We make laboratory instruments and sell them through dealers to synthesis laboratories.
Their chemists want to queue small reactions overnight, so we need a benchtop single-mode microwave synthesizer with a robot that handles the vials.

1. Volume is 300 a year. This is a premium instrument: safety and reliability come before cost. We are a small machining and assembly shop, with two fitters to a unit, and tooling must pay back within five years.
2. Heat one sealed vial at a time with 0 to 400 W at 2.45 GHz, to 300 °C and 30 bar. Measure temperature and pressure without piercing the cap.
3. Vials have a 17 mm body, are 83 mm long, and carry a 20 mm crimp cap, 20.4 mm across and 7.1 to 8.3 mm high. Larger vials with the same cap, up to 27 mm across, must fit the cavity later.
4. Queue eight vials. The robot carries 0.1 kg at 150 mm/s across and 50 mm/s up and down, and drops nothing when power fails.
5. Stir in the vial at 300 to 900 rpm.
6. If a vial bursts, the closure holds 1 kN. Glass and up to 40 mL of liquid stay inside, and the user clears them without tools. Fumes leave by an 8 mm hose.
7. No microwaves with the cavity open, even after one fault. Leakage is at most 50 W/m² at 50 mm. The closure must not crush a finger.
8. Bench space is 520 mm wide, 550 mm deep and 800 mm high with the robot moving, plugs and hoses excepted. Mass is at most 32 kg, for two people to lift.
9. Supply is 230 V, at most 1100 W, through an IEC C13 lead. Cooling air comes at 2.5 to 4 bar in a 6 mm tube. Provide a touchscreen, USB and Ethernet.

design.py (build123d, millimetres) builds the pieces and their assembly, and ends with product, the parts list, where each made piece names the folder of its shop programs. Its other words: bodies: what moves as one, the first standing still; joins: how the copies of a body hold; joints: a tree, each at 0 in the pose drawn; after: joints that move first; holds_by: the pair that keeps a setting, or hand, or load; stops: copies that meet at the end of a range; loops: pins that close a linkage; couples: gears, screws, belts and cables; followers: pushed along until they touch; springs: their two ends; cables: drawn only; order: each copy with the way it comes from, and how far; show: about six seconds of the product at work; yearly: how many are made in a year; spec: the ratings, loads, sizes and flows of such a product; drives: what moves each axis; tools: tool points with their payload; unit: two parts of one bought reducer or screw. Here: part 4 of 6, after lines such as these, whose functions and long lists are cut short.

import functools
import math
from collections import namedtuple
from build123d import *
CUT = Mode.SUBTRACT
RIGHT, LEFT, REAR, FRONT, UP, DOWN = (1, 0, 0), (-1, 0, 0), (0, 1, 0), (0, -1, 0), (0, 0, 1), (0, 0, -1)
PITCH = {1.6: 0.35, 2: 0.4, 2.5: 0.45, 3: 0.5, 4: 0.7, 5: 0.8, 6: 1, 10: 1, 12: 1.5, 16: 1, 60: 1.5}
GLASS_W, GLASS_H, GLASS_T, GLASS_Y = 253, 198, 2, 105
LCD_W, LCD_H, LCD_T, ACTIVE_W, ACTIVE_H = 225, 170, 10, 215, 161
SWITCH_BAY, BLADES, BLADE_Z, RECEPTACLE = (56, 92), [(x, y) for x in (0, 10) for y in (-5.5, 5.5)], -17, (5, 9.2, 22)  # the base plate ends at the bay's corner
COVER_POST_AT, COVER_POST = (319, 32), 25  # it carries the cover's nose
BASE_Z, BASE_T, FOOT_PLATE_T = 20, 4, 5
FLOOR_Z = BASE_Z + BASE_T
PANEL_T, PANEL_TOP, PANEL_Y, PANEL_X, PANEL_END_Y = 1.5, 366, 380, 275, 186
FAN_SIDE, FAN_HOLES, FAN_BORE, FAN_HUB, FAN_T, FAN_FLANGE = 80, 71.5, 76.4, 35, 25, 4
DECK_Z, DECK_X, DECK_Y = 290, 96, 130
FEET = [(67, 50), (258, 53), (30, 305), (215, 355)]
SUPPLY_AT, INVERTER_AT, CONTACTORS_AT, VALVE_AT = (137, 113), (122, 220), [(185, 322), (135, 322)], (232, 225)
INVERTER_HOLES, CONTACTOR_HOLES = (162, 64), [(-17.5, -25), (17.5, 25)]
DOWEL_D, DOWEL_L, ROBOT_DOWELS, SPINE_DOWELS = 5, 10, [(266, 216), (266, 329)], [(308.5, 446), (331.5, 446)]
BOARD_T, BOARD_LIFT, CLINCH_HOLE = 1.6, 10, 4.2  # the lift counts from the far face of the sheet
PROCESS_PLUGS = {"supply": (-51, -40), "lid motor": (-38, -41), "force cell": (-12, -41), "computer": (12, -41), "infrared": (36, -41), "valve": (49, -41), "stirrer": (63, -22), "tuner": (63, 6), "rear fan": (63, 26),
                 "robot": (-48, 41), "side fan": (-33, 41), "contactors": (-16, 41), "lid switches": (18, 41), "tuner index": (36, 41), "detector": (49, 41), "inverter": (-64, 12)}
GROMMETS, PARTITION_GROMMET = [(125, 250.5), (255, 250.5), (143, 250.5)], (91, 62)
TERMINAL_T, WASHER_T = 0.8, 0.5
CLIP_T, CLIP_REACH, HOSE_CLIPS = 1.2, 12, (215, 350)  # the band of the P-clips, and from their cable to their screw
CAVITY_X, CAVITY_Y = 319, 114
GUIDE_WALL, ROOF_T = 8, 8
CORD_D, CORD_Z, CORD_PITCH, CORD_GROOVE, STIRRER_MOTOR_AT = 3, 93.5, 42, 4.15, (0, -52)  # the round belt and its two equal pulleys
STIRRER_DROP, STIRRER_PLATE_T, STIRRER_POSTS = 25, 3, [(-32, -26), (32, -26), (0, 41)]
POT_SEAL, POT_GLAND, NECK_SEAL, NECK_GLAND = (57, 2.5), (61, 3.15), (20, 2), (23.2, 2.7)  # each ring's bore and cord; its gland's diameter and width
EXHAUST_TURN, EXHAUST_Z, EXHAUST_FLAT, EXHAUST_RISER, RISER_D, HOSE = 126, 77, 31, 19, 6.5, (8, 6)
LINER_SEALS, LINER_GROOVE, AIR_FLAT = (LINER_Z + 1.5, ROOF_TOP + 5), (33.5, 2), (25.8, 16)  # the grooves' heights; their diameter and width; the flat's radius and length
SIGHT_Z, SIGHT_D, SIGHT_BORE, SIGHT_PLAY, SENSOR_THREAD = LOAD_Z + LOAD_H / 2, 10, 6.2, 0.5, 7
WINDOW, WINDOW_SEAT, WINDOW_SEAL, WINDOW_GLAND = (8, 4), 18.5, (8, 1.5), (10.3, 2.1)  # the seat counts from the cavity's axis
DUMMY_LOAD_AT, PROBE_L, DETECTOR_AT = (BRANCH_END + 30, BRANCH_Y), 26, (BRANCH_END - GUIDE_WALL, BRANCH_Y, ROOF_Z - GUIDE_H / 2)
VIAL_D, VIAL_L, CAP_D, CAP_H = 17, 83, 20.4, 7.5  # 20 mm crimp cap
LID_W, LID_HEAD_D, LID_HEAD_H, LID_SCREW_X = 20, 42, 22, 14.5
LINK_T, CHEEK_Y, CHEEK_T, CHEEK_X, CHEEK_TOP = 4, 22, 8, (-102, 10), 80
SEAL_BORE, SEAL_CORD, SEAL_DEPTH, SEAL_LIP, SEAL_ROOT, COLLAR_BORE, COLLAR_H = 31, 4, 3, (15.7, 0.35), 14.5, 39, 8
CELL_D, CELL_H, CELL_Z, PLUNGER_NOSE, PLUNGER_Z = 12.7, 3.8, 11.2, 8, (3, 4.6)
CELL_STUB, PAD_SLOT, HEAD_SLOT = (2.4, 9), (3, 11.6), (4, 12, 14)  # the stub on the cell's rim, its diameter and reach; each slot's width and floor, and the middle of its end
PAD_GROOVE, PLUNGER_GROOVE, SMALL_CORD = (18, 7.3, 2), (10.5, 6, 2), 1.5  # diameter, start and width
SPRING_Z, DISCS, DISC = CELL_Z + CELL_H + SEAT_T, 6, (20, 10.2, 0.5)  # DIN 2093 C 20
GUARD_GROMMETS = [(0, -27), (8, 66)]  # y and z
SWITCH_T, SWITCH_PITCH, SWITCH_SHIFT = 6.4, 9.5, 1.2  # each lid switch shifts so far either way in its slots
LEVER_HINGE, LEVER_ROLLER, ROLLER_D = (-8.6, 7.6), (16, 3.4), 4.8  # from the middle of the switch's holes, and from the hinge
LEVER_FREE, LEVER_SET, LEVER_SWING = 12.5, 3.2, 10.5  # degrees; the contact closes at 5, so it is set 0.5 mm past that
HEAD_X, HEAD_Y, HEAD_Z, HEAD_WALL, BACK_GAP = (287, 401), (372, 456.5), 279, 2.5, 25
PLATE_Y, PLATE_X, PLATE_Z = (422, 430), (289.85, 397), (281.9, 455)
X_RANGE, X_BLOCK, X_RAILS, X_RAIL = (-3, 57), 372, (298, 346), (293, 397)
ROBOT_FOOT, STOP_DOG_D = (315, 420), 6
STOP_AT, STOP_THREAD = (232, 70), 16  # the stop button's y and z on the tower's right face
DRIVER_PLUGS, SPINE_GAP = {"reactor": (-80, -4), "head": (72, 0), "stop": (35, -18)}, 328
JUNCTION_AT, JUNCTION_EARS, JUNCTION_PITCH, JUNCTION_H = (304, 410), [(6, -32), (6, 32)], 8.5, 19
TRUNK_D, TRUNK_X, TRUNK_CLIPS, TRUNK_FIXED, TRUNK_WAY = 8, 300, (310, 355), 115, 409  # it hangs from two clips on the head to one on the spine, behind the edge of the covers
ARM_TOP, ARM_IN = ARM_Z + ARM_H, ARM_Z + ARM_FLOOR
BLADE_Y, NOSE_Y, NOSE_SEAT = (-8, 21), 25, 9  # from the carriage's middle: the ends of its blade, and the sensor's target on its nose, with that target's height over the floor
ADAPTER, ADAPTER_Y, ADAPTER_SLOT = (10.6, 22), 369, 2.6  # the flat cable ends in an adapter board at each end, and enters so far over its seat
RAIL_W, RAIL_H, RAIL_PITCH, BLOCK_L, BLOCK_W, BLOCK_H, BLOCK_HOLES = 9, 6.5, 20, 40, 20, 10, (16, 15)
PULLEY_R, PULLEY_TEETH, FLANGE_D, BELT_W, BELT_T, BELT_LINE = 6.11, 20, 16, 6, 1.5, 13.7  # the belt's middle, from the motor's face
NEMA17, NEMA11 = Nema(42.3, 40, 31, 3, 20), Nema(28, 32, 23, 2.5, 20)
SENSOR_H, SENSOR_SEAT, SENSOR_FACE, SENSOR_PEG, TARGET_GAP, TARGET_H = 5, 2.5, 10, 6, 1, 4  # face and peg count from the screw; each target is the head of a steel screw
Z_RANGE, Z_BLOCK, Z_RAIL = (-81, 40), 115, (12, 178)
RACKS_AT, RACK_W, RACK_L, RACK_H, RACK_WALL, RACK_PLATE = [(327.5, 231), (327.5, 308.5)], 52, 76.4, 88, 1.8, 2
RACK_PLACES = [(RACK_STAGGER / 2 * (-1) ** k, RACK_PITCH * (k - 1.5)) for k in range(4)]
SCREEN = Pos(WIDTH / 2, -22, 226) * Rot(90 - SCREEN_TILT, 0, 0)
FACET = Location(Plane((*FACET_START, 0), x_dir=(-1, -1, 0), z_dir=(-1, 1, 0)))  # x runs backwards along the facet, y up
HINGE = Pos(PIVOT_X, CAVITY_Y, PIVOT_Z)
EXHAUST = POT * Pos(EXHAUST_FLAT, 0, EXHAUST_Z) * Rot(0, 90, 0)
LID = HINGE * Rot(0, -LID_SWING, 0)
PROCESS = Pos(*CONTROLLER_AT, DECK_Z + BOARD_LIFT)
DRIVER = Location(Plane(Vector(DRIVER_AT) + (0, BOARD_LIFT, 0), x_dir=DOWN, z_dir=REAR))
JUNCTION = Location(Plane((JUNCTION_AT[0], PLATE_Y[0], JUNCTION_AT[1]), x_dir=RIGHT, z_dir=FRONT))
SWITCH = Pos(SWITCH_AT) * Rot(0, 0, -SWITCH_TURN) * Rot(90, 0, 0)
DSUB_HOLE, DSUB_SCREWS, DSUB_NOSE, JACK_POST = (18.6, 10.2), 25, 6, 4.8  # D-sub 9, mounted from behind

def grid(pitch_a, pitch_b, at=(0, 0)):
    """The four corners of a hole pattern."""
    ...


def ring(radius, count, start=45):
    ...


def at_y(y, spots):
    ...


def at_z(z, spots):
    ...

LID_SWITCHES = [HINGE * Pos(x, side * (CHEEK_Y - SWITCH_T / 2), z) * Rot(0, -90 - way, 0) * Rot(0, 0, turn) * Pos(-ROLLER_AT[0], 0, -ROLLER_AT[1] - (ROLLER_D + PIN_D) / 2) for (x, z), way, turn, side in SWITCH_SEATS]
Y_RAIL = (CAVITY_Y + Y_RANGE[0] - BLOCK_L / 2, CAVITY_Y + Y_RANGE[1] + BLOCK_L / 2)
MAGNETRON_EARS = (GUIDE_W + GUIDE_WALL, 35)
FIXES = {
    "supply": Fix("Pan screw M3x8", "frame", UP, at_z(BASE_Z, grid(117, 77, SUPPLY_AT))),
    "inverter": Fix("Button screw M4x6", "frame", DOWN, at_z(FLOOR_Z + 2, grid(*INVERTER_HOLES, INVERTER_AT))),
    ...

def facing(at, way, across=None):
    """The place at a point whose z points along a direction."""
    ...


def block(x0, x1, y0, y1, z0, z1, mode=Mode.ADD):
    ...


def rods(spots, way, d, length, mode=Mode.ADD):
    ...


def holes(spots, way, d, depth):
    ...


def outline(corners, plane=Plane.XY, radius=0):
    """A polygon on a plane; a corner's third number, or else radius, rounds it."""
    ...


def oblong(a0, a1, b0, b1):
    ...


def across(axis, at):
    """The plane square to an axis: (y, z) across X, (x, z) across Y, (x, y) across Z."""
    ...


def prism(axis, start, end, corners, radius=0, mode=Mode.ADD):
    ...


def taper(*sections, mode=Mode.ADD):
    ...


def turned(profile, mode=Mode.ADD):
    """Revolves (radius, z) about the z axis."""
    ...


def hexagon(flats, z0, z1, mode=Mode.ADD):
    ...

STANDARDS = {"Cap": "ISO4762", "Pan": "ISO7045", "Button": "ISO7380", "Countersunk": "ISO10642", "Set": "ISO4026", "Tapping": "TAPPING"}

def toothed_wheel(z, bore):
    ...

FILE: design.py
def make_pulley():
    with BuildPart() as pulley:
        toothed_wheel(11.5, 5)
        turned([(2.5, 0), (FLANGE_D / 2, 0), (FLANGE_D / 2, 7), (2.5, 7)])
        holes([(0, 0, 3.5)], RIGHT, 3, FLANGE_D)
    return pulley.part


def make_idler():
    with BuildPart() as idler:
        toothed_wheel(5.7, 5.3)
    return idler.part


def make_idler_race():
    with BuildPart() as race:
        turned([(1.55, 0), (3.2, 0), (3.2, 1.1), (2.6, 1.1), (2.6, 10.3), (3.2, 10.3), (3.2, 11), (1.55, 11)])
    return race.part


def make_belt(centres):
    with BuildPart() as belt:
        with BuildSketch():
            for r, mode in ((PULLEY_R + BELT_T, Mode.ADD), (PULLEY_R, CUT)):
                if len(centres) == 2:
                    SlotCenterPoint(tuple((a + b) / 2 for a, b in zip(*centres)), centres[1], 2 * r, mode=mode)
                else:
                    add(Face(Wire.make_polygon(centres).offset_2d(r)), mode=mode)
        extrude(amount=BELT_W / 2, both=True)
    return belt.part


def make_home_sensor():
    """It senses through its top, at the far end from the screw."""
    with BuildPart() as sensor:
        block(-6, SENSOR_FACE + 4, -4, 4, 0, SENSOR_H)
        rods([(SENSOR_PEG, 0, 0)], DOWN, 2, 1.5)
        holes([(0, 0, 0)], UP, 3.2, SENSOR_H)
        holes([(0, 0, SENSOR_SEAT)], UP, 6, SENSOR_H)
    return sensor.part


def make_index_sensor():
    with BuildPart() as sensor:
        rods([(0, 0, 0)], UP, 5, 25)
    return sensor.part


def make_flat_clip():
    with BuildPart() as clip:
        block(-4.6, 4.6, -4, 4, 0, 1.6)
        block(-4.1, 4.1, -4, 4, 0.5, 1, CUT)
    return clip.part


def make_flat_adapter():
    """The socket lies at its front end, and the pads for round leads at the other."""
    x, y = ADAPTER[0] / 2, ADAPTER[1] / 2
    with BuildPart() as adapter:
        block(-x, x, -y, y, 0, BOARD_T)
        block(-x, x, -y, 5.5 - y, BOARD_T, 3.8)
        block(-4.1, 4.1, -y, 3.5 - y, ADAPTER_SLOT - 0.2, ADAPTER_SLOT + 0.2, CUT)
        block(-4.5, 4.5, y - 5, y, BOARD_T, 3.8)
        holes([(0, 0, 0)], UP, 2.2, BOARD_T)
    return adapter.part


def make_disc_springs():
    """Six discs in series, 6.9 high when free, as they are fitted."""
    (outside, inside, t), height = DISC, (LID_HEAD_H - SPRING_Z) / DISCS
    with BuildPart() as stack:
        for k in range(DISCS):
            low, high = (inside / 2, outside / 2)[::(-1) ** k]
            turned([(low, k * height - 0.01 * bool(k)), (high, (k + 1) * height - t), (high, (k + 1) * height), (low, k * height + t)])
    return stack.part


def make_force_cell():
    """Its lead leaves the rim through a stub."""
    with BuildPart() as cell:
        rods([(0, 0, 0)], UP, CELL_D, CELL_H)
        rods([(0, 0, CELL_H / 2)], REAR, *CELL_STUB)
    return cell.part


def make_grip_motor():
    with BuildPart() as motor:
        block(-6, 6, -5, 5, -9, 0)
        prism("Z", -24, -9, oblong(-6, 6, -5, 5), 3.5)
        rods([(0, 0, 0)], UP, 4, 0.8)
        block(-5.5, 5.5, -5, 5, -25.6, -24)  # the encoder's board and its magnet
        rods([(0, 0, -25.6)], DOWN, 9, 3)
        holes([(0, 0, 0.8)], DOWN, 3.06, 5.4)
        holes([(-4.5, 0, 0), (4.5, 0, 0)], DOWN, 1.6, 2.2)
    return motor.part


def make_grip_shaft():
    with BuildPart() as shaft:
        rods([(0, 0, -4.5)], UP, 3, 14.5)
        block(-2, 2, 1, 2, 1, 10, CUT)
    return shaft.part


def make_lid_motor():
    with BuildPart() as motor:
        prism("Z", -33, 0, oblong(-40, 18, -20, 20), 3)
        rods([(0, 0, 0)], UP, 13, 1)
        rods([(-40, 0, -16.5)], LEFT, 31.5, 52)
        for y in (-10, 10):
            block(-100, -92, y - 0.25, y + 0.25, -18, -15)
        holes([(0, 0, 1)], DOWN, 8.1, 26)
        holes(at_z(0, grid(48, 30, (-11, 0))), DOWN, 4, 6)
    return motor.part


def make_lid_shaft():
    end = CHEEK_Y + CHEEK_T
    with BuildPart() as shaft:
        rods([(0, 2 - end, 0)], REAR, 8, 2 * end + 22.9)
        block(-5, -3, -LID_W / 2 + 2, LID_W / 2 - 2, -4, 4, CUT)
    return shaft.part


def make_lid_switch():
    with BuildPart() as switch:
        block(-9.9, 9.9, -SWITCH_T / 2, SWITCH_T / 2, -2.9, 7.3)
        block(-3.95, -1.05, -1.05, 1.05, 4.5, 7.3, CUT)  # for its plunger
        holes(at_y(-1.9, [LEVER_HINGE]), REAR, 1.3, 3.8)
        for x in (-8, 0.8, 8):
            block(x - 0.25, x + 0.25, -1.6, 1.6, -9.3, -2.9)
        holes(at_y(-SWITCH_T / 2, ring(SWITCH_PITCH / 2, 2, 0)), REAR, 2.35, SWITCH_T)
    return switch.part


def make_switch_lever():
    """From its hinge, with the roller and the plunger."""
    reach, rise = LEVER_ROLLER
    with BuildPart() as lever:
        rods([(0, -1.8, 0)], REAR, 1.2, 3.6)
        block(0, reach, -1.8, 1.8, -0.15, 0.15)
        block(reach - 1, reach + 1, -1.8, 1.8, -0.15, rise + 0.7)
        rods([(reach, -1.5, rise)], REAR, ROLLER_D, 3)
        rods([(6, 0, 0)], DOWN, 2, 2.4)
    return lever.part


def make_magnetron():
    with BuildPart() as tube:
        prism("Z", 0, 2, oblong(-52, 52, -25, 25), 3)
        block(-40, 40, -40, 40, 2, 64)
        for k in range(6):  # between the cooling fins
            block(-37, 37, -40, 40, 15 + 6.5 * k, 20 + 6.5 * k, CUT)
        rods([(0, 0, 2)], UP, 42, 62)
        prism("Z", 64, 98, oblong(-35, 35, -35, 35), 4)
        block(-47, -35, -12, 12, 72, 90)  # the high-voltage terminals
        block(40, 47, -8, 8, 40, 56)  # the thermostat
        rods([(0, 0, 0)], DOWN, 16, 30)
        holes(at_z(0, grid(*MAGNETRON_EARS)), UP, 4.5, 2)
    return tube.part


def make_inverter():
    with BuildPart() as inverter:
        block(-86, 86, -40, 40, 0, 2)
        block(-76, 76, -44, 44, 0, 64)
        for k in range(7):  # its air outlets
            block(10 + 9 * k, 14 + 9 * k, -34, 34, 63, 64, CUT)
        holes([(-76, 0, 33)], RIGHT, 56, 2)  # its fan's inlet
        block(-62, -26, 22, 38, 64, 74)  # the high-voltage socket
        holes(at_z(0, grid(*INVERTER_HOLES)), UP, 4.5, 2)
    return inverter.part


def make_contactor():
    with BuildPart() as contactor:
        block(-22.5, 22.5, -29, 29, 0, 4)
        block(-22.5, 22.5, -20, 20, 4, 45)  # the terminals lie in its front and its back
        block(-22.5, 22.5, -11, 11, 45, 57)
        holes(at_z(0, CONTACTOR_HOLES), UP, 4.5, 4)
    return contactor.part


def make_dummy_load():
    """The fan on its top blows down between its fins."""
    with BuildPart() as load:
        rods([(0, 0, 0)], DOWN, 12, ROOF_T - 1)
        rods([(0, 0, 0)], DOWN, 3, ROOF_T + PROBE_L)  # its probe
        hexagon(19, 0, 10)
        rods([(0, 0, 10)], UP, 26, 62)
        with Locations(*[Rot(0, 0, 15 * k) * Pos(0, 0, 43) for k in range(12)]):
            Box(76, 1.5, 58)
        turned([(36, 72), (38, 72), (38, 90), (0, 90), (0, 72), (14, 72), (14, 88), (36, 88)])
        holes(at_z(88, ring(25, 8)), UP, 17, 2)
    return load.part


def make_detector():
    with BuildPart() as detector:
        rods([(0, 0, 0)], DOWN, 12, ROOF_T - 1)
        hexagon(15, 0, 5)
        rods([(0, 0, 5)], UP, 10, 25)
    return detector.part


def make_supply():
    with BuildPart() as supply:
        block(-79.5, 62.5, -48.5, 48.5, 0, 30)
        block(62.5, 79.5, -36, 36, 0, 16)  # the terminals
        for k in range(10):
            block(-70 + 13 * k, -65 + 13 * k, -38, 38, 29, 30, CUT)
        holes(at_z(0, grid(117, 77)), UP, 3, 5)
    return supply.part


def make_valve():
    with BuildPart() as valve:
        block(-20, 20, -8, 8, 0, 2)
        block(-11, 11, -14, 14, 2, 24)
        prism("Z", 24, 54, oblong(-11, 11, -14, 14), 4)
        rods([(0, -24, 13)], REAR, 12, 48)
        holes([(0, -24, 13)], REAR, 4, 48)
        holes(at_z(0, ring(16, 2, 0)), UP, 3.4, 2)
    return valve.part


def make_air_fitting():
    with BuildPart() as fitting:
        hexagon(12, 0, 4)
        turned([(0, -4), (2.5, -4), (2.5, 0), (5.9, 0), (5.9, 16.5), (4.5, 16.5), (4.5, 19), (0, 19)])
        holes([(0, 0, -4)], UP, 3, 23)
        holes([(0, 0, 19)], DOWN, 6.1, 15)
    return fitting.part


def make_exhaust_fitting():
    with BuildPart() as fitting:
        rods([(0, 0, 0)], DOWN, 10, 6)
        rods([(0, 0, 0)], UP, 11, 18)
        for low, high in ((0, 4), (7, 17)):
            prism("Z", low, high, ring(13 / math.sqrt(3), 6, 30))
        holes([(0, 0, -6)], UP, HOSE[1], 24)
        holes([(0, 0, 18)], DOWN, HOSE[0] + 0.1, 12)
    return fitting.part


def make_p_clip():
    """For 8 mm, as it is drawn tight; its cable runs along y."""
    r, t = 4, CLIP_T
    with BuildPart() as clip:
        rods([(0, -5, r + t)], REAR, 2 * (r + t), 10)
        prism("Z", 0, 2 * t, [(0, -5), (CLIP_REACH + 5, -5, 4), (CLIP_REACH + 5, 5, 4), (0, 5)])
        holes([(0, -5, r + t)], REAR, 2 * r, 10)
        holes([(CLIP_REACH, 0, 0)], UP, 4.4, 2 * t)
    return clip.part


def make_round_belt():
    with BuildPart() as belt:
        with BuildLine() as middle:
            r, far = CORD_PITCH / 2, STIRRER_MOTOR_AT[1]
            ThreePointArc((r, 0), (0, r), (-r, 0))
            Line((-r, 0), (-r, far))
            ThreePointArc((-r, far), (0, far - r), (r, far))
            Line((r, far), (r, 0))
        with BuildSketch(Plane((r, 0, 0), z_dir=REAR)):
            Circle(CORD_D / 2)
        sweep(path=middle.wire())
    return belt.part


def make_air_inlet():
    with BuildPart() as inlet:
        turned([(3.05, -18), (6, -18), (6, 0), (8, 0), (8, 4), (5, 4), (5, 7), (3.05, 7)])
    return inlet.part


def make_air_inlet_nut():
    with BuildPart() as nut:
        hexagon(16, -4, 0)
        holes([(0, 0, 0)], DOWN, 12, 4)
    return nut.part


def make_fan():
    half, blade = FAN_SIDE / 2, (FAN_BORE - FAN_HUB) / 2
    with BuildPart() as fan:
        for z in (-FAN_T, -FAN_FLANGE):
            prism("Z", z, z + FAN_FLANGE, oblong(-half, half, -half, half), 4)
        rods([(0, 0, 0)], DOWN, FAN_SIDE - 0.6, FAN_T)
        holes([(0, 0, 0)], DOWN, FAN_BORE, FAN_T)
        rods([(0, 0, 0)], DOWN, FAN_HUB, FAN_T - 2)
        block(1 - half, half - 1, -2, 2, -3, 0)
        block(-2, 2, 1 - half, half - 1, -3, 0)
        with Locations(*[Rot(0, 0, 360 * k / 7) * Pos((FAN_HUB + blade) / 2 - 2, 0, -13) * Rot(40, 0, 0) for k in range(7)]):
            Box(blade, FAN_HUB / 2, 1)
        holes(at_z(0, grid(FAN_HOLES, FAN_HOLES)), DOWN, 4.3, FAN_T)
    return fan.part


def snap_in(width, height, rim, depth, panel):
    """A body that snaps into a panel's cut-out, with a rim in front and a barb on each side."""
    prism("Z", 0, rim[2], oblong(-rim[0] / 2, rim[0] / 2, -rim[1] / 2, rim[1] / 2), 1.5)
    block(-width / 2, width / 2, -height / 2, height / 2, -depth, 0)
    for s in (-1, 1):
        prism("Y", -3, 3, [(s * width / 2, -panel - 0.05), (s * (width / 2 + 0.7), -panel - 0.05), (s * width / 2, -panel - 5)])


def make_mains_switch():
    with BuildPart() as switch:
        snap_in(30.2, 22.2, (33, 26, 2.2), 17, 3)
        prism("Y", -9, 9, [(-12, 2), (12, 2), (12, 3), (0, 3.6), (-12, 6.4)])
        for x, y in BLADES:
            block(x - 0.4, x + 0.4, y - 3.1, y + 3.1, BLADE_Z - 9, BLADE_Z)
    return switch.part


def make_receptacle():
    """For a 6.3 x 0.8 blade, in its sleeve."""
    t, width, length = RECEPTACLE
    with BuildPart() as receptacle:
        prism("Z", -length, 0, oblong(-t / 2, t / 2, -width / 2, width / 2), 1.2)
        block(-0.39, 0.39, -3.09, 3.09, -9.5, 0, CUT)
    return receptacle.part


def make_mains_inlet():
    with BuildPart() as inlet:
        snap_in(27.2, 31.7, (31, 36, 3), 24, PANEL_T)
        prism("Z", -13, 3, [(-12, -3), (12, -3), (12, 8), (7, 13), (-7, 13), (-12, 8)], mode=CUT)
        block(-11, 11, -14, -6, 2.2, 3, CUT)  # the fuse drawer
        for x, y in ((-7, 3), (0, 7), (7, 3)):
            block(x - 1, x + 1, y - 2, y + 2, -13, -1)
    return inlet.part


def make_mains_plug():
    """IEC 60320 C13: its nose is 23 x 15.5 in the inlet's 24 x 16, and its contacts grip the three pins."""
    with BuildPart() as plug:
        prism("Z", -13, 3, [(-11.5, -2.75), (11.5, -2.75), (11.5, 7.8), (6.55, 12.75), (-6.55, 12.75), (-11.5, 7.8)])
        taper(*[outline(oblong(-w, w, 5 - h, 5 + h), across("Z", z), 4) for z, w, h in ((3, 14, 10), (20, 13, 9.5), (36, 6.5, 6))])
        rods([(0, 5, 36)], UP, 8, 18)
        rods([(0, 5, 38 + 4 * k) for k in range(4)], UP, 10.5, 2.4)
        for x, y in ((-7, 3), (0, 7), (7, 3)):
            block(x - 0.99, x + 0.99, y - 1.99, y + 1.99, -13, -0.5, CUT)
    return plug.part


def make_tie_mount():
    with BuildPart() as mount:
        prism("Z", 0, 6, oblong(-4, 4, -4, 4), 1.5)
        block(-4, 4, -2, 2, 4.2, 5.2, CUT)  # the tie passes here
        holes([(0, 0, 0)], UP, 3, 4.2)
    return mount.part


def make_breaker():
    with BuildPart() as breaker:
        snap_in(19.7, 26.7, (23, 30, 2), 28, PANEL_T)
        rods([(0, 3, 2)], UP, 8, 3)
    return breaker.part


def make_stop_button():
    """It latches when it is pushed, and is turned to release it."""
    r = STOP_THREAD / 2
    with BuildPart() as button:
        turned([(0, -30), (r, -30), (r, 0), (10, 0), (10, 3), (7, 3), (7, 11), (14, 11), (15, 13), (15, 18), (11, 23), (0, 24)])
    return button.part


def make_lan_socket():
    with BuildPart() as socket:
        snap_in(14.7, 14.2, (18, 18, 1.5), 22, PANEL_T)
        block(-6, 6, -4, 4, -12, 1.5, CUT)
    return socket.part


def dsub_shell(grow):
    return [(-8.4 - grow, 4.2 + grow), (-7 - grow, -4.2 - grow), (7 + grow, -4.2 - grow), (8.4 + grow, 4.2 + grow)]


def make_dsub(panel):
    with BuildPart() as socket:
        block(-15.5, 15.5, -6.2, 6.2, -panel - 4, -panel)
        block(-9.5, 9.5, -5.5, 5.5, -panel - 12, -panel - 4)
        prism("Z", -panel, DSUB_NOSE - panel, dsub_shell(0), 2)
        holes(at_z(-panel, ring(DSUB_SCREWS / 2, 2, 0)), DOWN, 3, 4)
    return socket.part


def make_dsub_plug():
    """Its flange lies on the jack posts."""
    with BuildPart() as plug:
        prism("Y", -7.5, 7.5, [(-16, 0), (16, 0), (16, 14), (9, 14), (9, 26), (6, 33), (-6, 33), (-9, 26), (-9, 14), (-16, 14)], 0.4)
        rods([(0, 0, 33)], UP, 9, 12)
        prism("Z", -DSUB_NOSE, 0, dsub_shell(0.5), 2.5)
        prism("Z", -DSUB_NOSE, 0, dsub_shell(0.05), 2, CUT)
        holes(at_z(0, ring(DSUB_SCREWS / 2, 2, 0)), UP, 3.2, 14)
    return plug.part


def make_jack_post():
    with BuildPart() as post:
        hexagon(4.75, 0, JACK_POST)
        rods([(0, 0, 0)], DOWN, 3, 5)
        holes([(0, 0, JACK_POST)], DOWN, 3, 4)
    return post.part


def make_thumb_screw():
    with BuildPart() as screw:
        turned([(0, -17), (1.5, -17), (1.5, 0), (2.8, 0), (2.8, 17), (2.2, 18), (0, 18)])
    return screw.part


def make_usb_socket():
    with BuildPart() as socket:
        block(-7.3, 7.3, 0, 14, 0, 7.2)
        block(-6.2, 6.2, 0, 9, 1.2, 6, CUT)
        block(-5.5, 5.5, 1, 9, 3.6, 5.4)
    return socket.part


def make_screen_glass():
    with BuildPart() as glass:
        prism("Z", -GLASS_T, 0, oblong(-GLASS_W / 2, GLASS_W / 2, -GLASS_H / 2, GLASS_H / 2), 3)
        block(-ACTIVE_W / 2, ACTIVE_W / 2, -ACTIVE_H / 2, ACTIVE_H / 2, -GLASS_T, 0, CUT)
    return glass.part


def make_screen_panel():
    with BuildPart() as panel:
        block(-ACTIVE_W / 2, ACTIVE_W / 2, -ACTIVE_H / 2, ACTIVE_H / 2, -GLASS_T, 0)
        block(-LCD_W / 2, LCD_W / 2, -LCD_H / 2, LCD_H / 2, -GLASS_T - LCD_T, -GLASS_T)
    return panel.part


def make_computer():
    with BuildPart() as computer:
        block(-81, 81, -48, 48, 0, 2)
        block(-71, 71, -51, 51, 0, 22)
        for k in range(9):
            block(-62 + 15 * k, -58 + 15 * k, -48, 48, 22, 30)
        for x, width in ((-10, 20), (-55, 15)):  # latching sockets for the screen's and the USB lead
            block(x - width / 2, x + width / 2, -55, -51, 9, 18)
        holes(at_z(0, grid(152, 80)), UP, 3.4, 2)
    return computer.part


def make_infrared_sensor():
    with BuildPart() as sensor:
        rods([(0, 0, 0)], DOWN, 12, SENSOR_THREAD)
        rods([(0, 0, 0)], DOWN, SIGHT_BORE - 0.1, SENSOR_THREAD + 3)
        hexagon(15, 0, 4)
        rods([(0, 0, 4)], UP, 11, 10)
    return sensor.part


def make_gland():
    coils = [point for k in range(5) for point in ((3.6, 21.5 + 5.5 * k), (6.4 - 0.25 * k, 23 + 5.5 * k), (6.4 - 0.25 * k, 24.6 + 5.5 * k), (3.6, 26 + 5.5 * k))]
    with BuildPart() as gland:
        turned([(2.1, -6), (6, -6), (6, 7), (7, 7), (7, 18), (5, 21), *coils, (5.2, 49), (5.2, 53), (2.1, 53)])
        for low, high, flats in ((0, 4.5, 15), (8, 17, 14.2)):
            hexagon(flats, low, high)
        holes([(0, 0, 0)], UP, 4.2, 20)
    return gland.part


def make_gland_nut():
    with BuildPart() as nut:
        hexagon(15, -3.4, 0)
        holes([(0, 0, 0)], DOWN, 12, 3.4)
    return nut.part


def make_cable_tag():
    with BuildPart() as tag:
        prism("Z", -8, 8, oblong(-5.5, 2.8, -2.8, 2.8), 2)
        holes([(0, 0, -8)], UP, 4.1, 16)
    return tag.part


def make_grommet(hole, bore, panel):
    r, inner = hole / 2, bore / 2
    with BuildPart() as grommet:
        turned([(inner, -2, 0.8), (r + 1.5, -2, 0.8), (r + 1.5, 0), (r, 0), (r, panel), (r + 1.5, panel), (r + 1.5, panel + 2, 0.8), (inner, panel + 2, 0.8)])
    return grommet.part


def make_ring_terminal():
    with BuildPart() as terminal:
        prism("Z", 0, TERMINAL_T, oblong(-4, 4, -4, 8), 3.5)
        rods([(0, 7, 2.2)], REAR, 4.4, 9)
        holes([(0, 0, 0)], UP, 4.3, TERMINAL_T)
    return terminal.part


def make_junction():
    """The trunk enters its lower end, and each branch has a plug of its own on the face."""
    with BuildPart() as junction:
        block(1, 11, -36, 36, 0, 2)
        block(-12, 12, -27, 27, 0, 11)
        with Locations(*[(0, JUNCTION_PITCH * (k - 2.5), 11) for k in range(6)]):
            Box(16, 7, JUNCTION_H - 11, align=(Align.CENTER, Align.CENTER, Align.MIN))
        holes(at_z(0, JUNCTION_EARS), UP, 3.2, 2)
    return junction.part


def make_vial():
    r = VIAL_D / 2
    with BuildPart() as vial:
        for radius, top, mode in ((r, VIAL_L - 4, Mode.ADD), (r - 1.7, VIAL_L, CUT)):
            if mode == CUT:
                rods([(0, 0, VIAL_L - 4)], UP, CAP_D - 0.6, 4)
            with BuildSketch(Plane.XZ):
                with BuildLine():
                    CenterArc((0, r), radius, -90, 90)
                    Polyline((radius, r), (radius, top), (0, top), (0, r - radius))
                make_face()
            revolve(axis=Axis.Z, mode=mode)
    return vial.part


def make_vial_cap():
    r, top = CAP_D / 2, VIAL_L + 1.5
    with BuildPart() as cap:
        turned([(VIAL_D / 2, top - CAP_H), (r, top - CAP_H), (r, top, 1), (4.5, top), (4.5, top - 0.4), (0, top - 0.4), (0, VIAL_L), (r - 0.3, VIAL_L), (r - 0.3, VIAL_L - 4), (VIAL_D / 2, VIAL_L - 4)])
    return cap.part


def make_sample():
    with BuildPart() as sample:
        with Locations((0, 0, VIAL_D / 2)):
            Sphere(VIAL_D / 2 - 1.7, arc_size2=0)
        rods([(0, 0, VIAL_D / 2)], UP, VIAL_D - 3.4, 22)
    return sample.part


# ---------------------------------------------------------------- the product

SCREWS = sorted({fix.screw for fix in FIXES.values()})
BLUE, WHITE, SATIN, DARK_ALUMINIUM, BLACK, RACK_GREY = "#1668d0 paint", "#eceef4 paint", "anodised aluminium", "black anodised aluminium", "black plastic", "#3a3a3e plastic"
MILLED, SHEET, CAST, STEEL, GALVANISED, STAINLESS = "aluminium 6061-T6", "aluminium 5052-H32", "aluminium A356", "mild steel S235", "galvanised steel DX51D", "stainless steel 303"
MADE = {
    "Hood": (CAST, BLUE), "Lower casing": (CAST, WHITE), "Screen surround": ("PC-ABS V0", BLUE),
    "Cavity cover": ("PP", "#eceef4 plastic"), "Waste tray": ("PP", "#eceef4 plastic"),
    "Base plate": (STEEL, "zinc steel"), "Rear panel": (GALVANISED, "zinc steel"), "Partition": (GALVANISED, "zinc steel"), "Fan duct": (GALVANISED, "zinc steel"), "Board deck": (GALVANISED, "zinc steel"),
    "Duct floor": (GALVANISED, "zinc steel"), "Port plate": (GALVANISED, "zinc steel"), "Lid guard": (SHEET, DARK_ALUMINIUM), "Guard strip": (GALVANISED, "zinc steel"),
    "Process board": ("FR4", "green plastic"), "Driver board": ("FR4", "green plastic"),
    "Applicator": (MILLED, "aluminium"), "Waveguide": (MILLED, "aluminium"), "Applicator roof": (MILLED, "aluminium"), "Post": (MILLED, "aluminium"),
    "Chimney": (MILLED, "aluminium"), "Mouth ring": (STAINLESS, "stainless steel"), "Containment cup": (STAINLESS, "stainless steel"), "Stirrer plate": (SHEET, "aluminium"),
    "Stirrer rotor": (MILLED, "aluminium"), "Liner": ("PTFE", "white plastic"), "Sight tube": ("PTFE", "white plastic"), "Guide barrier": ("PTFE", "white plastic"), "Cavity insert": (STAINLESS, "stainless steel"),
    "Tuner housing": (MILLED, "aluminium"), "Tuner stem": ("PTFE", "white plastic"), "Deflector": (MILLED, "aluminium"), "Ferrite sleeve": ("PTFE", "white plastic"),
    "Pot head": (STAINLESS, "stainless steel"), "Catch pot": (STAINLESS, "stainless steel"), "Stirrer pulley": (MILLED, "aluminium"),
    "Lid cheek": (MILLED, DARK_ALUMINIUM), "Lid bush": ("phosphor bronze", "bronze"), "Lid arm": ("aluminium 7075-T6", "aluminium"), "Lid head": (STAINLESS, "stainless steel"), "Lid shim": ("stainless steel 304", "stainless steel"),
    "Seal collar": (STAINLESS, "stainless steel"), "Cap pad": (STAINLESS, "stainless steel"), "Spring seat": (STAINLESS, "stainless steel"),
    "Lid plunger": ("PTFE", "white plastic"), "Crank": ("aluminium 7075-T6", "aluminium"), "Lid link": ("stainless steel 304", "stainless steel"), "Link pin": ("stainless steel 420", "stainless steel"),
    "Tower cover": ("PC-ABS V0", WHITE), "Robot foot plate": (STEEL, "zinc steel"), "Spine": (MILLED, "aluminium"), "Tower side plate": (GALVANISED, WHITE),
    "Rack": ("PP", RACK_GREY), "Rack top": ("PP", RACK_GREY), "Rack locator": (MILLED, "aluminium"), "Locator foot": ("acetal (POM)", BLACK),
    "Head cover": ("PC-ABS V0", WHITE), "Head back plate": (SHEET, WHITE), "X plate": (MILLED, "aluminium"), "Belt anvil": (MILLED, "aluminium"), "Belt clamp": ("stainless steel 304", "stainless steel"),
    "Arm bracket": (STEEL, "zinc steel"), "Arm": ("aluminium 6063-T6", SATIN), "Arm strip": (SHEET, SATIN), "End cap": (MILLED, SATIN), "Root block": (MILLED, "aluminium"), "Y carriage": (MILLED, "aluminium"),
    "Mast foot": (MILLED, "aluminium"), "Mast plate": (MILLED, SATIN), "Z motor seat": (MILLED, "aluminium"), "Nut arm": (MILLED, "aluminium"), "Mast cover": (SHEET, SATIN),
    "Slide plate": ("aluminium 7075-T6", SATIN), "Gripper frame": (MILLED, SATIN), "Gripper cover": (SHEET, SATIN), "Jaw": ("aluminium 7075-T6", SATIN), "Finger": (STAINLESS, "stainless steel"), "Pinion": ("brass C360", "brass"),
}


def threads(d, spots, way, depth, male=False):
    return [{"male": male, "d": d, "pitch": PITCH[d], "from": list(spot), "to": [a + b * depth for a, b in zip(spot, way)]} for spot in spots]


def bought(name, material, finish, grams, tapped=(), **more):
    return {"bought": name, "material": material, "finish": finish, "grams": grams, **({"threads": list(tapped)} if tapped else {}), **more}


def stepper(piece, name, size, grams):
    return {piece: bought(name, "laminated steel", "black paint", grams, threads(size.thread, at_z(0, grid(size.holes, size.holes)), DOWN, 4.5))}


def guide(axis, ends):
    name = f"profile rail and carriage miniature 9, long, {ends[1] - ends[0]:.0f} long, 2.55 kN"
    return {f"{axis} rail": bought(name, "bearing steel", "ground steel", round(0.38 * (ends[1] - ends[0]))),
            f"{axis} block": bought(name, "bearing steel", "ground steel", 26, threads(3, at_z(BLOCK_H, grid(*BLOCK_HOLES)), DOWN, 3.5))}


def standoff(d, length):
    name = f"male-female hexagon standoff M{d} x {length} + {2 * d}, brass"
    return bought(name, "brass", "nickel", round(0.022 * d * d * length, 1), threads(d, [(0, 0, 0)], DOWN, 2 * d, True) + threads(d, [(0, 0, length)], DOWN, 3 * d))


def o_ring(inside, cord, finish="black rubber"):
    return {"bought": f"ORING {inside:g}x{cord:g}", "material": "rubber FKM", "finish": finish}


AXIS_MOTOR, SMALL_MOTOR = "NEMA stepper motor 17, 42 x 40, D shaft 5, 0.42 N m, 1.7 A", "NEMA stepper motor 11, 28 x 32, D shaft 5, 0.06 N m, 0.67 A"
LIFT_MOTOR, GRIP_MOTOR = "lead screw stepper motor 11 x 32, Tr6 x 2, 141 long, 0.06 N m, 0.67 A, flying leads", "micro metal gear motor N20 with Hall encoder, 12 V, 30 rpm, 0.1 N m at 0.14 A"
LID_MOTOR, SCREEN_UNIT = "worm gear motor 24 V 10 rpm, 3.5 N m, 58 x 40, long shaft 8 mm", "10.4 inch touchscreen with bonded glass, 24 V 8 W"
IDLER, FOOT, AIR_INLET = "GT2 idler, 20 teeth, on two ball bearings, bore 3", "levelling foot M6 x 15, pad 30", "push-in bulkhead union M12, 6 mm tube, 10 bar"
STOP_BUTTON = "latching stop button M16 x 1, red mushroom 30, two normally closed poles 3 A 30 V"
MICROSWITCH, ORIGIN = "subminiature roller-lever microswitch 20 x 10 x 6.4, 5 A 250 V", [(0, 0, 0)]
BOUGHT = {
    **{name: {"bought": f"{STANDARDS[name.split()[0]]} {name.split()[-1]}"} for name in SCREWS},
    "Foot nut": {"bought": "ISO4032 M6"}, "Thin nut": {"bought": "ISO4035 M6"}, "Sensor nut": {"bought": "ISO4035 M5"}, "Switch nut": {"bought": "ISO4032 M2"}, "Lock nut M3": {"bought": "ISO10511 M3"}, "Lock nut M4": {"bought": "ISO10511 M4"},
    "Clinch nut": {"bought": "CLINCH M3"}, "Board standoff": {"bought": f"STANDOFF M3x{BOARD_LIFT}"},
    "Lid pivot": {"bought": "ISO2338 8x55"}, "Stop pin": {"bought": "ISO2338 6x55"}, "Tail pin": {"bought": "ISO2338 6x16"}, "Stop dog": {"bought": "ISO2338 6x20"}, "Jaw rod": {"bought": "ISO2338 2.5x32"},
    "Dowel": {"bought": f"ISO2338 {DOWEL_D}x{DOWEL_L}"}, "Diamond pin": bought(f"diamond locating pin {DOWEL_D} m6 x {DOWEL_L}, hardened", "steel", "ground steel", 1.3),
    "E clip": {"bought": "DIN6799 4"}, "Stirrer magnet": {"bought": "MAGNET 10x5"},
    "Bearing inner ring": {"bought": "BEARING 6804"}, "Bearing outer ring": {"bought": "BEARING 6804"}, "Stirrer post": standoff(4, STIRRER_DROP),
    "Stirrer belt": bought("round polyurethane drive belt 3 mm, endless, 222 long", "TPE", "green plastic", 1.9, flexible=True),
    "Lid seal": o_ring(SEAL_BORE, SEAL_CORD, "#c8402a rubber"),  # 60 Shore A
    "Pad seal": o_ring(PAD_GROOVE[0], SMALL_CORD), "Plunger seal": o_ring(PLUNGER_GROOVE[0], SMALL_CORD),
    "Liner seal": o_ring(LINER_GROOVE[0], SMALL_CORD), "Window seal": o_ring(*WINDOW_SEAL), "Window": bought("infrared window 8 x 4, zinc sulphide", "glass", "clear", 0.8),
    "Pot seal": o_ring(*POT_SEAL), "Neck seal": o_ring(*NECK_SEAL),
    "Disc springs": bought("stack of six disc springs DIN 2093 C 20, 20 x 10.2 x 0.5, stainless", "stainless spring steel 301", "stainless steel", 5.5),
    "Exhaust fitting": bought("compression fitting M10 x 1, 8 mm tube, straight, stainless, 25 bar", "stainless steel", "stainless steel", 13, threads(10, ORIGIN, DOWN, 6, True)),
    "P clip": bought("nylon P-clip 8 mm, 10 wide, M4, black", "PA6", BLACK, 0.7),
    "Foot pad": bought(FOOT, "rubber", "black rubber", 7), "Foot stem": bought(FOOT, "steel", "zinc steel", 5, threads(6, [(0, 0, 11.6)], UP, 13.4, True)),
    "Cover post": standoff(3, COVER_POST), "Back standoff": standoff(3, BACK_GAP), "Tray standoff": standoff(3, 70),
    "Buffer": bought("rubber buffer 8 x 8, stud M3", "rubber", "black rubber", 1, threads(3, ORIGIN, DOWN, 4.5, True)),
    **stepper("Axis motor", AXIS_MOTOR, NEMA17, 276), "Axis motor shaft": bought(AXIS_MOTOR, "steel", "ground steel", 4),
    **stepper("Small motor", SMALL_MOTOR, NEMA11, 106), "Small motor shaft": bought(SMALL_MOTOR, "steel", "ground steel", 4),
    **stepper("Lift motor", LIFT_MOTOR, NEMA11, 106), "Lead screw": bought(LIFT_MOTOR, "stainless steel 304", "rolled steel", 28),
    "Lead nut": bought(LIFT_MOTOR, "brass", "brass", 11, threads(2.5, at_z(7, ring(8, 2, 0)), UP, 3.5)),
    **guide("X", X_RAIL), **guide("Y", Y_RAIL), **guide("Z", Z_RAIL),
    "Pulley": bought("timing pulley GT2, 20 teeth, 6 mm belt, bore 5", "aluminium 6061", "aluminium", 6, threads(3, [(2.5, 0, 3.5)], RIGHT, 5.5)),
    "Idler": bought(IDLER, "aluminium 6061", "aluminium", 4), "Idler race": bought(IDLER, "bearing steel", "steel", 1.2),
    "X belt": bought("timing belt GT2, 6 wide, endless, 288 long", "rubber", "black rubber", 2.5, flexible=True), "Y belt": bought("timing belt GT2, 6 wide, endless, 710 long", "rubber", "black rubber", 6, flexible=True),
    "Home sensor": bought("inductive proximity sensor 20 x 8 x 5, top sensing 2.5 mm, 24 V, NPN", "PBT", BLACK, 3),
    "Index sensor": bought("inductive proximity sensor M5 x 25, 1.5 mm, 24 V, NPN", "stainless steel", "stainless steel", 3, threads(5, ORIGIN, UP, 25, True)),
    "Grip motor": bought(GRIP_MOTOR, "steel", "zinc steel", 11, threads(1.6, [(-4.5, 0, 0), (4.5, 0, 0)], DOWN, 2.2)), "Grip motor shaft": bought(GRIP_MOTOR, "steel", "steel", 1),
    "Lid motor": bought(LID_MOTOR, "zinc alloy", "zinc alloy", 390, threads(4, at_z(0, grid(48, 30, (-11, 0))), DOWN, 6)), "Lid motor shaft": bought(LID_MOTOR, "steel", "steel", 32),
    "Lid switch": bought(MICROSWITCH, "PBT", BLACK, 1.6), "Switch lever": bought(MICROSWITCH, "stainless steel 301", "stainless steel", 0.25), "Force cell": bought("button load cell 12.7 x 3.8, 500 N, radial lead", "stainless steel", "stainless steel", 3.5),
    "Magnetron": bought("magnetron 2.45 GHz, 4 kV, run at up to 400 W, with thermostat 140 C", "steel", "zinc steel", 850),
    "Inverter": bought("switch-mode magnetron power supply 230 V 750 W, 4 kV regulated from 0 to 0.15 A by a 0 to 5 V set point, with heater supply, current monitor and fan", "aluminium", "aluminium", 2300),
    "Contactor": bought("miniature contactor 9 A 400 V with mirror contact, coil 24 V 3 W", "PA6", "#8d949c plastic", 180),
    "Dummy load": bought("microwave load 50 ohm, 400 W, with probe, M12, and fan 24 V 2.4 W", "aluminium", "black anodised aluminium", 480, threads(12, ORIGIN, DOWN, ROOF_T - 1, True)),
    "Ferrite post": bought("microwave garnet rod 23 x 44, saturation 40 mT, permittivity 14.2", "ferrite", "#3a3a3e paint", 93), "Bias magnet": bought("ferrite disc magnet 45 x 9, Y30", "ferrite", "#3a3a3e paint", 70),
    "Detector": bought("microwave detector 2.45 GHz with coupling loop, M12, 0 to 5 V", "brass", "nickel", 25, threads(12, ORIGIN, DOWN, ROOF_T - 1, True)),
    "Power supply": bought("enclosed power supply 24 V 150 W, 6.5 A, 159 x 97 x 30", "aluminium", "aluminium", 480, threads(3, at_z(0, grid(117, 77)), UP, 5)),
    "Air valve": bought("solenoid valve 2/2, 24 V 3 W, 6 mm push-in ports, 100 l/min", "brass", "black paint", 120),
    "Air fitting": bought("push-in pneumatic fitting M5, 6 mm tube, straight, 10 bar", "brass", "nickel", 7, threads(5, ORIGIN, DOWN, 4, True)),

    "Air inlet": bought(AIR_INLET, "brass", "nickel", 14, threads(12, ORIGIN, DOWN, 12, True)), "Air inlet nut": bought(AIR_INLET, "brass", "nickel", 3, threads(12, ORIGIN, DOWN, 4)),
    "Stop button": bought(STOP_BUTTON, "PA6", "#d01c18 plastic", 20, threads(STOP_THREAD, ORIGIN, DOWN, 20, True)), "Stop button nut": bought(STOP_BUTTON, "PA6", BLACK, 2, threads(STOP_THREAD, ORIGIN, UP, 3)),
    "Fan": bought("axial fan 80 x 80 x 25, 24 V 2.4 W, 64 m3/h", "PBT", BLACK, 85),
    "Mains switch": bought("mains rocker switch 33 x 26, snap-in, two poles, 16 A 250 V", "PA6", BLACK, 14),
    "Mains inlet": bought("IEC appliance inlet C14, 10 A, with fuse 8 A and filter, snap-in, 1.5 mm panel", "PA6", BLACK, 45),
    "Breaker": bought("thermal circuit breaker 8 A 250 V, snap-in", "PA6", BLACK, 20), "Network socket": bought("RJ45 panel coupler, snap-in", "ABS", BLACK, 6),
    "Panel socket": bought("D-sub 9 panel socket, tapped M3", "steel", "nickel", 8, threads(3, at_z(-PANEL_T, ring(DSUB_SCREWS / 2, 2, 0)), DOWN, 4)),
    "Tower socket": bought("D-sub 9 panel socket, tapped M3, for 2 mm", "steel", "nickel", 8, threads(3, at_z(-2, ring(DSUB_SCREWS / 2, 2, 0)), DOWN, 4)),
    "Jack post": bought("D-sub jack post M3, 4.8 high", "brass", "nickel", 0.7, threads(3, ORIGIN, DOWN, 5, True) + threads(3, [(0, 0, JACK_POST)], DOWN, 4)),
    "Thumb screw": bought("D-sub thumb screw M3 x 17", "steel", "nickel", 2.5, threads(3, [(0, 0, -12)], DOWN, 5, True)),
    "Mains plug": bought("IEC connector C13, 10 A, moulded on the mains cord", "PVC", BLACK, 30), "Tie mount": bought("cable tie mount, tapped M3", "PA6", "white plastic", 0.4, threads(3, ORIGIN, UP, 4.2)),
    "Robot plug": bought("D-sub 9 plug, moulded on its cable", "PVC", "#e3dcc4 plastic", 22), "USB socket": bought("USB-A socket with lead", "steel", BLACK, 4),
    "Screen glass": bought(SCREEN_UNIT, "glass", "black paint", 80), "Screen panel": bought(SCREEN_UNIT, "glass", "#2e2e30 paint", 620),
    "Computer": bought("fanless embedded computer, 24 V 15 W", "aluminium", "black paint", 520),
    "Infrared sensor": bought("infrared thermometer head M12, 0 to 350 C, 24 V", "stainless steel", "stainless steel", 16, threads(12, ORIGIN, DOWN, 7, True)),
    "Spiral gland": bought("cable gland M12 with spiral bend guard, for 4 mm cable", "PA6", "#8d949c plastic", 5, threads(12, ORIGIN, DOWN, 6, True)),
    "Gland nut": bought("lock nut M12 x 1.5 for a cable gland", "PA6", "#8d949c plastic", 0.5, threads(12, ORIGIN, DOWN, 3.4)),
    "Cable tag": bought("cable marker sleeve for 4 mm cable", "PVC", "white plastic", 0.5), "Grommet": bought("rubber grommet for a 14 mm hole, bore 11", "rubber", "black rubber", 0.7),
    "Narrow grommet": bought("rubber grommet for a 14 mm hole, bore 8", "rubber", "black rubber", 0.9),  # in the walls that keep fingers from the mains parts
    "Flat clip": bought("self-adhesive clip for flat cable, 8 wide", "PA6", "white plastic", 0.1),
    "Arm grommet": bought("rubber grommet for a 14 mm hole, 8 long, bore 11", "rubber", "black rubber", 1), "Lock washer": bought("toothed lock washer M4, DIN 6797 A", "spring steel", "zinc steel", 0.1),
    "Earth terminal": bought("ring terminal M4, 1.5 mm2, protective earth", "copper", "tin", 1), "Receptacle": bought("fully insulated receptacle 6.3 x 0.8, 1.5 mm2, 16 A", "brass", "blue plastic", 1.2),
    "Junction": bought("pluggable distribution block, 24 poles, 3 A, with six plugs", "PA6", "green plastic", 24),
    "Flat adapter": bought("adapter board with a latching socket for flat flex cable, 7 ways, 1 mm pitch, 1 A, and solder pads", "FR4", "green plastic", 1),
    "Vial": bought("microwave vial 2 to 5 mL, borosilicate", "glass", "clear", 14, prop=True), "Vial cap": bought("crimp cap 20 mm with septum", "aluminium", "aluminium", 1.5, prop=True),
    "Sample": bought("reaction mixture, 4 mL", "resin", "#e8400c plastic", 4, prop=True),
}


def screw_places(screw):
    return [fix.frame * facing(spot, tuple(-w for w in fix.way)) for fix in FIXES.values() if fix.screw == screw for spot in fix.spots]


def screws(*joints):
    """The copies' names of some screwed joints."""
    names, count = {}, dict.fromkeys(SCREWS, 0)
    for joint, fix in FIXES.items():
        names[joint] = [f"{fix.screw}-{count[fix.screw] + k + 1}" for k in range(len(fix.spots))]
        count[fix.screw] += len(fix.spots)
    return [name for joint in joints for name in names[joint]]


def nut_places(nut):
    return [fix.frame * facing(spot, fix.way) * Pos(0, 0, fix.nut[1]) for fix in FIXES.values() if fix.nut and fix.nut[0] == nut for spot in fix.spots]


def nuts(joint):
    """The copies' names of a screwed joint's nuts."""
    nut = FIXES[joint].nut[0]
    owners = [name for name, fix in FIXES.items() if fix.nut and fix.nut[0] == nut for _ in fix.spots]
    return [f"{nut}-{k + 1}" for k, name in enumerate(owners) if name == joint]


def copies(piece, *numbers):
    return [f"{piece}-{n}" for n in numbers]


def body(name, *members):
    return [m if m[-1].isdigit() else f"{m}-1" for m in members] + screws(*[joint for joint, fix in FIXES.items() if fix.body == name])


def point(frame, *local):
    return [round(v, 3) for v in (frame * Pos(local)).position]


def direction(frame, way):
    return [round(v, 5) for v in (frame * Pos(way)).position - frame.position]


def put(members, way=None, travel=60, **more):
    members = [members] if isinstance(members, str) else members
    step = {"put": [m if m[-1].isdigit() or m[0] == "@" else f"{m}-1" for m in members], **more}
    return {**step, "from": list(way), "travel": travel} if way else step


def fasten(*joints):
    return [put(screws(joint), direction(FIXES[joint].frame, tuple(-w for w in FIXES[joint].way)), float(FIXES[joint].screw.split("x")[-1]) + 2) for joint in joints]


def fasten_fan(joint):
    """Each nut goes sideways into a corner of the fan's frame."""
    fix = FIXES[joint]
    middle = sum(map(Vector, fix.spots), Vector()) / len(fix.spots)
    return [put(nut, direction(fix.frame, tuple((Vector(spot) - middle).normalized())), 12) for nut, spot in zip(nuts(joint), fix.spots)] + fasten(joint)


def group(name, *steps):
    return {"group": name, "steps": list(steps)}


def cable(d, finish, *stops):
    """Stops are points, or the name of the body that carries the points after it."""
    on, through = "frame", []
    for stop in stops:
        if isinstance(stop, str):
            on = stop
        else:
            through.append([on, list(stop)])
    return {"d": d, "finish": finish, "through": through}


def facet(spot, depth):
    return point(FACET, *spot, -depth)


def along(frame, *spots):
    return [point(frame, *spot) for spot in spots]


def behind(spot, depth, u=0, v=0, run=14):
    """A lead that leaves the back of a part on the angled panel."""
    return [facet((spot[0] + u, spot[1] + v), depth + more) for more in (0, run)]


def rocker(x, y, rise=0):
    return along(SWITCH, (x, y + rise, BLADE_Z - RECEPTACLE[2] - 11), (x, y, BLADE_Z - RECEPTACLE[2]))


def supply(y):
    return along(Pos(*SUPPLY_AT, FLOOR_Z), (70, y, 30), (71, y, 16))


def contactor(number, side, pole):
    """A lead's way into a main terminal, in the contactor's front (-1) or back (1)."""
    return along(Pos(*CONTACTORS_AT[number], FLOOR_Z), (7 * pole, 31 * side, 33), (7 * pole, 20 * side, 32))


def inverter(y):
    return along(Pos(*INVERTER_AT, FLOOR_Z), (84, y + 2, 52), (76, y, 52))


def lid_switch(number, *way):
    """The two cores of a switch's lead, which part some way before its terminals."""
    place = LID_SWITCHES[number]
    x, y, z = point(place, -3.6, 0, -15)
    fork = (x, y - math.copysign(3, y - CAVITY_Y), z)  # clear of the cheek
    return [cable(2.5, DARK, fork, *way), *[cable(1.2, DARK, *along(place, (u, 0, -8.5), (0.75 * u - 0.9, 0, -12)), fork) for u in (-8, 0.8)]]


def plug(name, pole=0):
    """A lead's way down into its connector on a board."""
    frame, (x, y) = (PROCESS, PROCESS_PLUGS[name]) if name in PROCESS_PLUGS else (DRIVER, DRIVER_PLUGS[name])
    return along(frame, (x + 1.25 * pole, y, 18), (x + 1.25 * pole, y, BOARD_T))


def riser(grommet, offset, name, pole=0):
    """A lead's way up through the deck and over to its connector."""
    x, y = (a + b for a, b in zip(GROMMETS[grommet], offset))
    down = plug(name, pole)
    return [(x, y, DECK_Z - 14), (x, y, DECK_Z + 8), (x, y, DECK_Z + 26), ((x + down[0][0]) / 2, (y + down[0][1]) / 2, DECK_Z + 39), *down]


def junction(place):
    """A lead's way from the trunk's end through the head's junction, and out of one of its six plugs, counted from below."""
    return [TRUNK_END, *along(JUNCTION, *[(0, JUNCTION_PITCH * (place - 2.5), JUNCTION_H + out) for out in (-10, 0, 6)])]


def through_guard(grommet, y, z):
    return along(HINGE, *[(x, GUARD_GROMMETS[grommet][0] + y, GUARD_GROMMETS[grommet][1] + z) for x in (CHEEK_X[0] + 6, CHEEK_X[0] - 7)])


OUT_OF_FACET, INTO_FACET, OUT_OF_SCREEN, OUT_OF_LID, INTO_LID = direction(FACET, UP), direction(FACET, DOWN), direction(SCREEN, UP), direction(LID, DOWN), direction(LID, UP)
RACKED_VIALS = [(0, 3), (1, 0), (1, 1), (1, 3)]  # rack and place
LINK_Y = LID_W / 2 + 0.15 + LINK_T / 2
THIRD_GROMMET, TRUNK_OFF = ring(3.4, 5, 90), CLIP_T + TRUNK_D / 2
TRUNK_END = (TRUNK_X, PLATE_Y[0] - TRUNK_OFF, JUNCTION_AT[1])
FLAT_TOP, FLAT_FOLD = ARM_IN + BLOCK_H + 11.75, CAVITY_Y + BLADE_Y[0] - 5
PRESSED = (0, 0, LEVER_FREE - LEVER_SET, 0)  # by so many degrees each switch's lever is pressed with the lid open
SHOWN_PLACE = [a + b - c for a, b, c in zip(RACKS_AT[0], RACK_PLACES[2], (CAVITY_X, CAVITY_Y))]
FOOT_SPOTS = [(*spot, BASE_Z) for spot in FEET] + [(*ROBOT_FOOT, BASE_Z - FOOT_PLATE_T)]

ORDER = [
    put("Base plate"), put(copies("Foot nut", 1, 2, 3, 4), DOWN), *[put([f"Foot stem-{k}", f"Foot pad-{k}"], DOWN) for k in (1, 2, 3, 4)],
    put(["Power supply", "Inverter", "Contactor-1", "Contactor-2", "Air valve", *copies("Earth terminal", 1, 2, 6)], UP, 120), put("Earth terminal-3", UP), put(copies("Lock washer", 1, 2, 5), UP),
    *fasten("earth", "bond", "supply", "inverter", "contactors", "valve"),
    put(copies("Post", 1, 2, 3, 4), UP, 100), *fasten("post foot"), put("Partition", UP, 100), *fasten("partition"), put("Narrow grommet-1", RIGHT, 10),
    group("rotor", put("Stirrer rotor"), put(["Bearing inner ring", "Bearing outer ring"], DOWN, 15), put(copies("Stirrer magnet", 1, 2), UP)),
    group("stirrer", put("Pot head"), put("Exhaust fitting", direction(EXHAUST, UP), 10), put("Neck seal", UP, 10), put("Pot seal", DOWN, 15), put("Stirrer plate", UP), *fasten("pot head"),
          put(["Small motor-2", "Small motor shaft-2"], DOWN), *fasten("stirrer motor"), put("Stirrer pulley", UP), *fasten("stirrer pulley")),
    group("liner", put("Liner"), put("Liner seal-1", DOWN, 10), put("Window", FRONT, 10), put("Window seal", FRONT, 10)),
    group("roof", put("Applicator roof"),
          group("pad", put("Cap pad"), put("Pad seal", INTO_LID, 10), group("plunger", put("Lid plunger"), put("Plunger seal", INTO_LID, 10)), put(["@plunger"], INTO_LID), put("Force cell", INTO_LID), put("Spring seat", INTO_LID)),
          group("lid", put("Lid head"), put("Lid seal", OUT_OF_LID), put("Seal collar", OUT_OF_LID), put(["@pad"], INTO_LID), put("Disc springs", INTO_LID), put("Lid shim", INTO_LID), put("Lid arm", INTO_LID), *fasten("lid head", "lid tip"), put("Tail pin", FRONT),
                put("Link pin-1", REAR), put("Lid link-1", FRONT), put("Lid link-2", REAR), put("Crank", UP), put("Link pin-2", REAR), put(copies("E clip", 1, 2, 3, 4), LEFT, 12)),
          group("rear cheek", put("Lid cheek-2"), put(copies("Lid bush", 3, 4), FRONT), put(["Lid switch-1", "Switch lever-1"], FRONT), put(nuts("rear lid switch"), FRONT, 5), *fasten("rear lid switch")),
          group("front cheek", put("Lid cheek-1"), put(copies("Lid bush", 1, 2), REAR), *[put([f"Lid switch-{k}", f"Switch lever-{k}"], REAR) for k in (2, 3, 4)], put(nuts("front lid switches"), REAR, 5), *fasten("front lid switches")),
          put(["@rear cheek"], UP, 100), put(["@front cheek"], UP, 100), *fasten("cheeks"), put(["@lid"], path=[[28, 0, 0], [0, 0, 7], [170, 0, 0]]), put(["Lid pivot", "Stop pin-1", "Stop pin-2"], FRONT, 70), put("Guard strip", RIGHT), *fasten("guard strip")),
    group("tuner", put(["Small motor-1", "Small motor shaft-1"]), put("Tuner stem", UP), *fasten("tuner stem"), put("Tuner housing", UP), put("Index sensor", LEFT, 12), put("Sensor nut", LEFT, 20)),
    group("applicator", put("Applicator"), put(["@tuner"], DOWN), *fasten("tuner motor"), put("Deflector", UP), *fasten("deflector"), put(["@liner"], UP, 90),
          put("Containment cup", DOWN), *fasten("cup"), put(["@rotor"], DOWN), put("Stirrer belt", DOWN), put(copies("Stirrer post", 1, 2, 3), DOWN, 12), put(["@stirrer"], DOWN), *fasten("stirrer plate"),
          put("Waveguide", REAR), *fasten("lap"), put("Guide barrier", UP, 30), put("Ferrite sleeve", UP), put("Ferrite post", UP), put("Bias magnet-1", DOWN, 10), put("Detector", LEFT, 12)),
    put(["@applicator"], UP, 150), *fasten("post head"), put(["@roof"], UP, 150), *fasten("roof", "waveguide"),
    put(["Lid motor", "Lid motor shaft"], REAR, 60), *fasten("lid motor", "crank"), put("Magnetron", UP), *fasten("magnetron"), put(["Dummy load", "Bias magnet-2", "Cover post"], UP, 40),
    group("guard", put("Lid guard"), put(copies("Narrow grommet", 2, 3), LEFT, 10)), put(["@guard"], UP, 130), *fasten("guard top", "guard back"),
    put("Liner seal-2", UP, 35), put("Chimney", UP), *fasten("chimney", "liner key"),
    put("Sight tube", FRONT), put("Infrared sensor", FRONT, 15), put("Catch pot", path=[[0, 0, -13], [100, 0, 0]]),
    put("Air fitting", REAR, 10), put("Mouth ring", UP, 20), *fasten("mouth"), put("Cavity insert", UP, 30),
    group("rear panel", put("Rear panel"), put(nuts("panel"), UP, 5), put(nuts("port plate"), INTO_FACET, 5), put("Fan-1", INTO_FACET), put("Fan-2", FRONT), *fasten_fan("facet fan"), *fasten_fan("rear fan"),
          group("duct", put("Fan duct"), put(nuts("duct"), FRONT, 5)), put(["@duct"], FRONT, 70), *fasten("duct"),
          group("duct floor", put("Duct floor"), put(nuts("duct floor"), FRONT, 5)), put(["@duct floor"], FRONT, 70), *fasten("duct floor"),
          put(nuts("facet ties"), INTO_FACET, 10), put(nuts("rear ties"), FRONT, 10), *fasten("facet ties", "rear ties"),
          put(copies("P clip", 1, 2), RIGHT, 10), put(nuts("hose clips"), LEFT, 10), *fasten("hose clips"),
          group("ports", put("Port plate"), put("Network socket", OUT_OF_FACET), put(copies("Panel socket", 1, 2), INTO_FACET, 25), put(copies("Jack post", 1, 2, 3, 4), OUT_OF_FACET, 8)),
          put(["@ports"], OUT_OF_FACET, 25), *fasten("port plate"), put(["Mains inlet", "Breaker", "Air inlet"], OUT_OF_FACET), put("Air inlet nut", INTO_FACET, 25)),
    put(["@rear panel"], REAR, 220), *fasten("panel"),
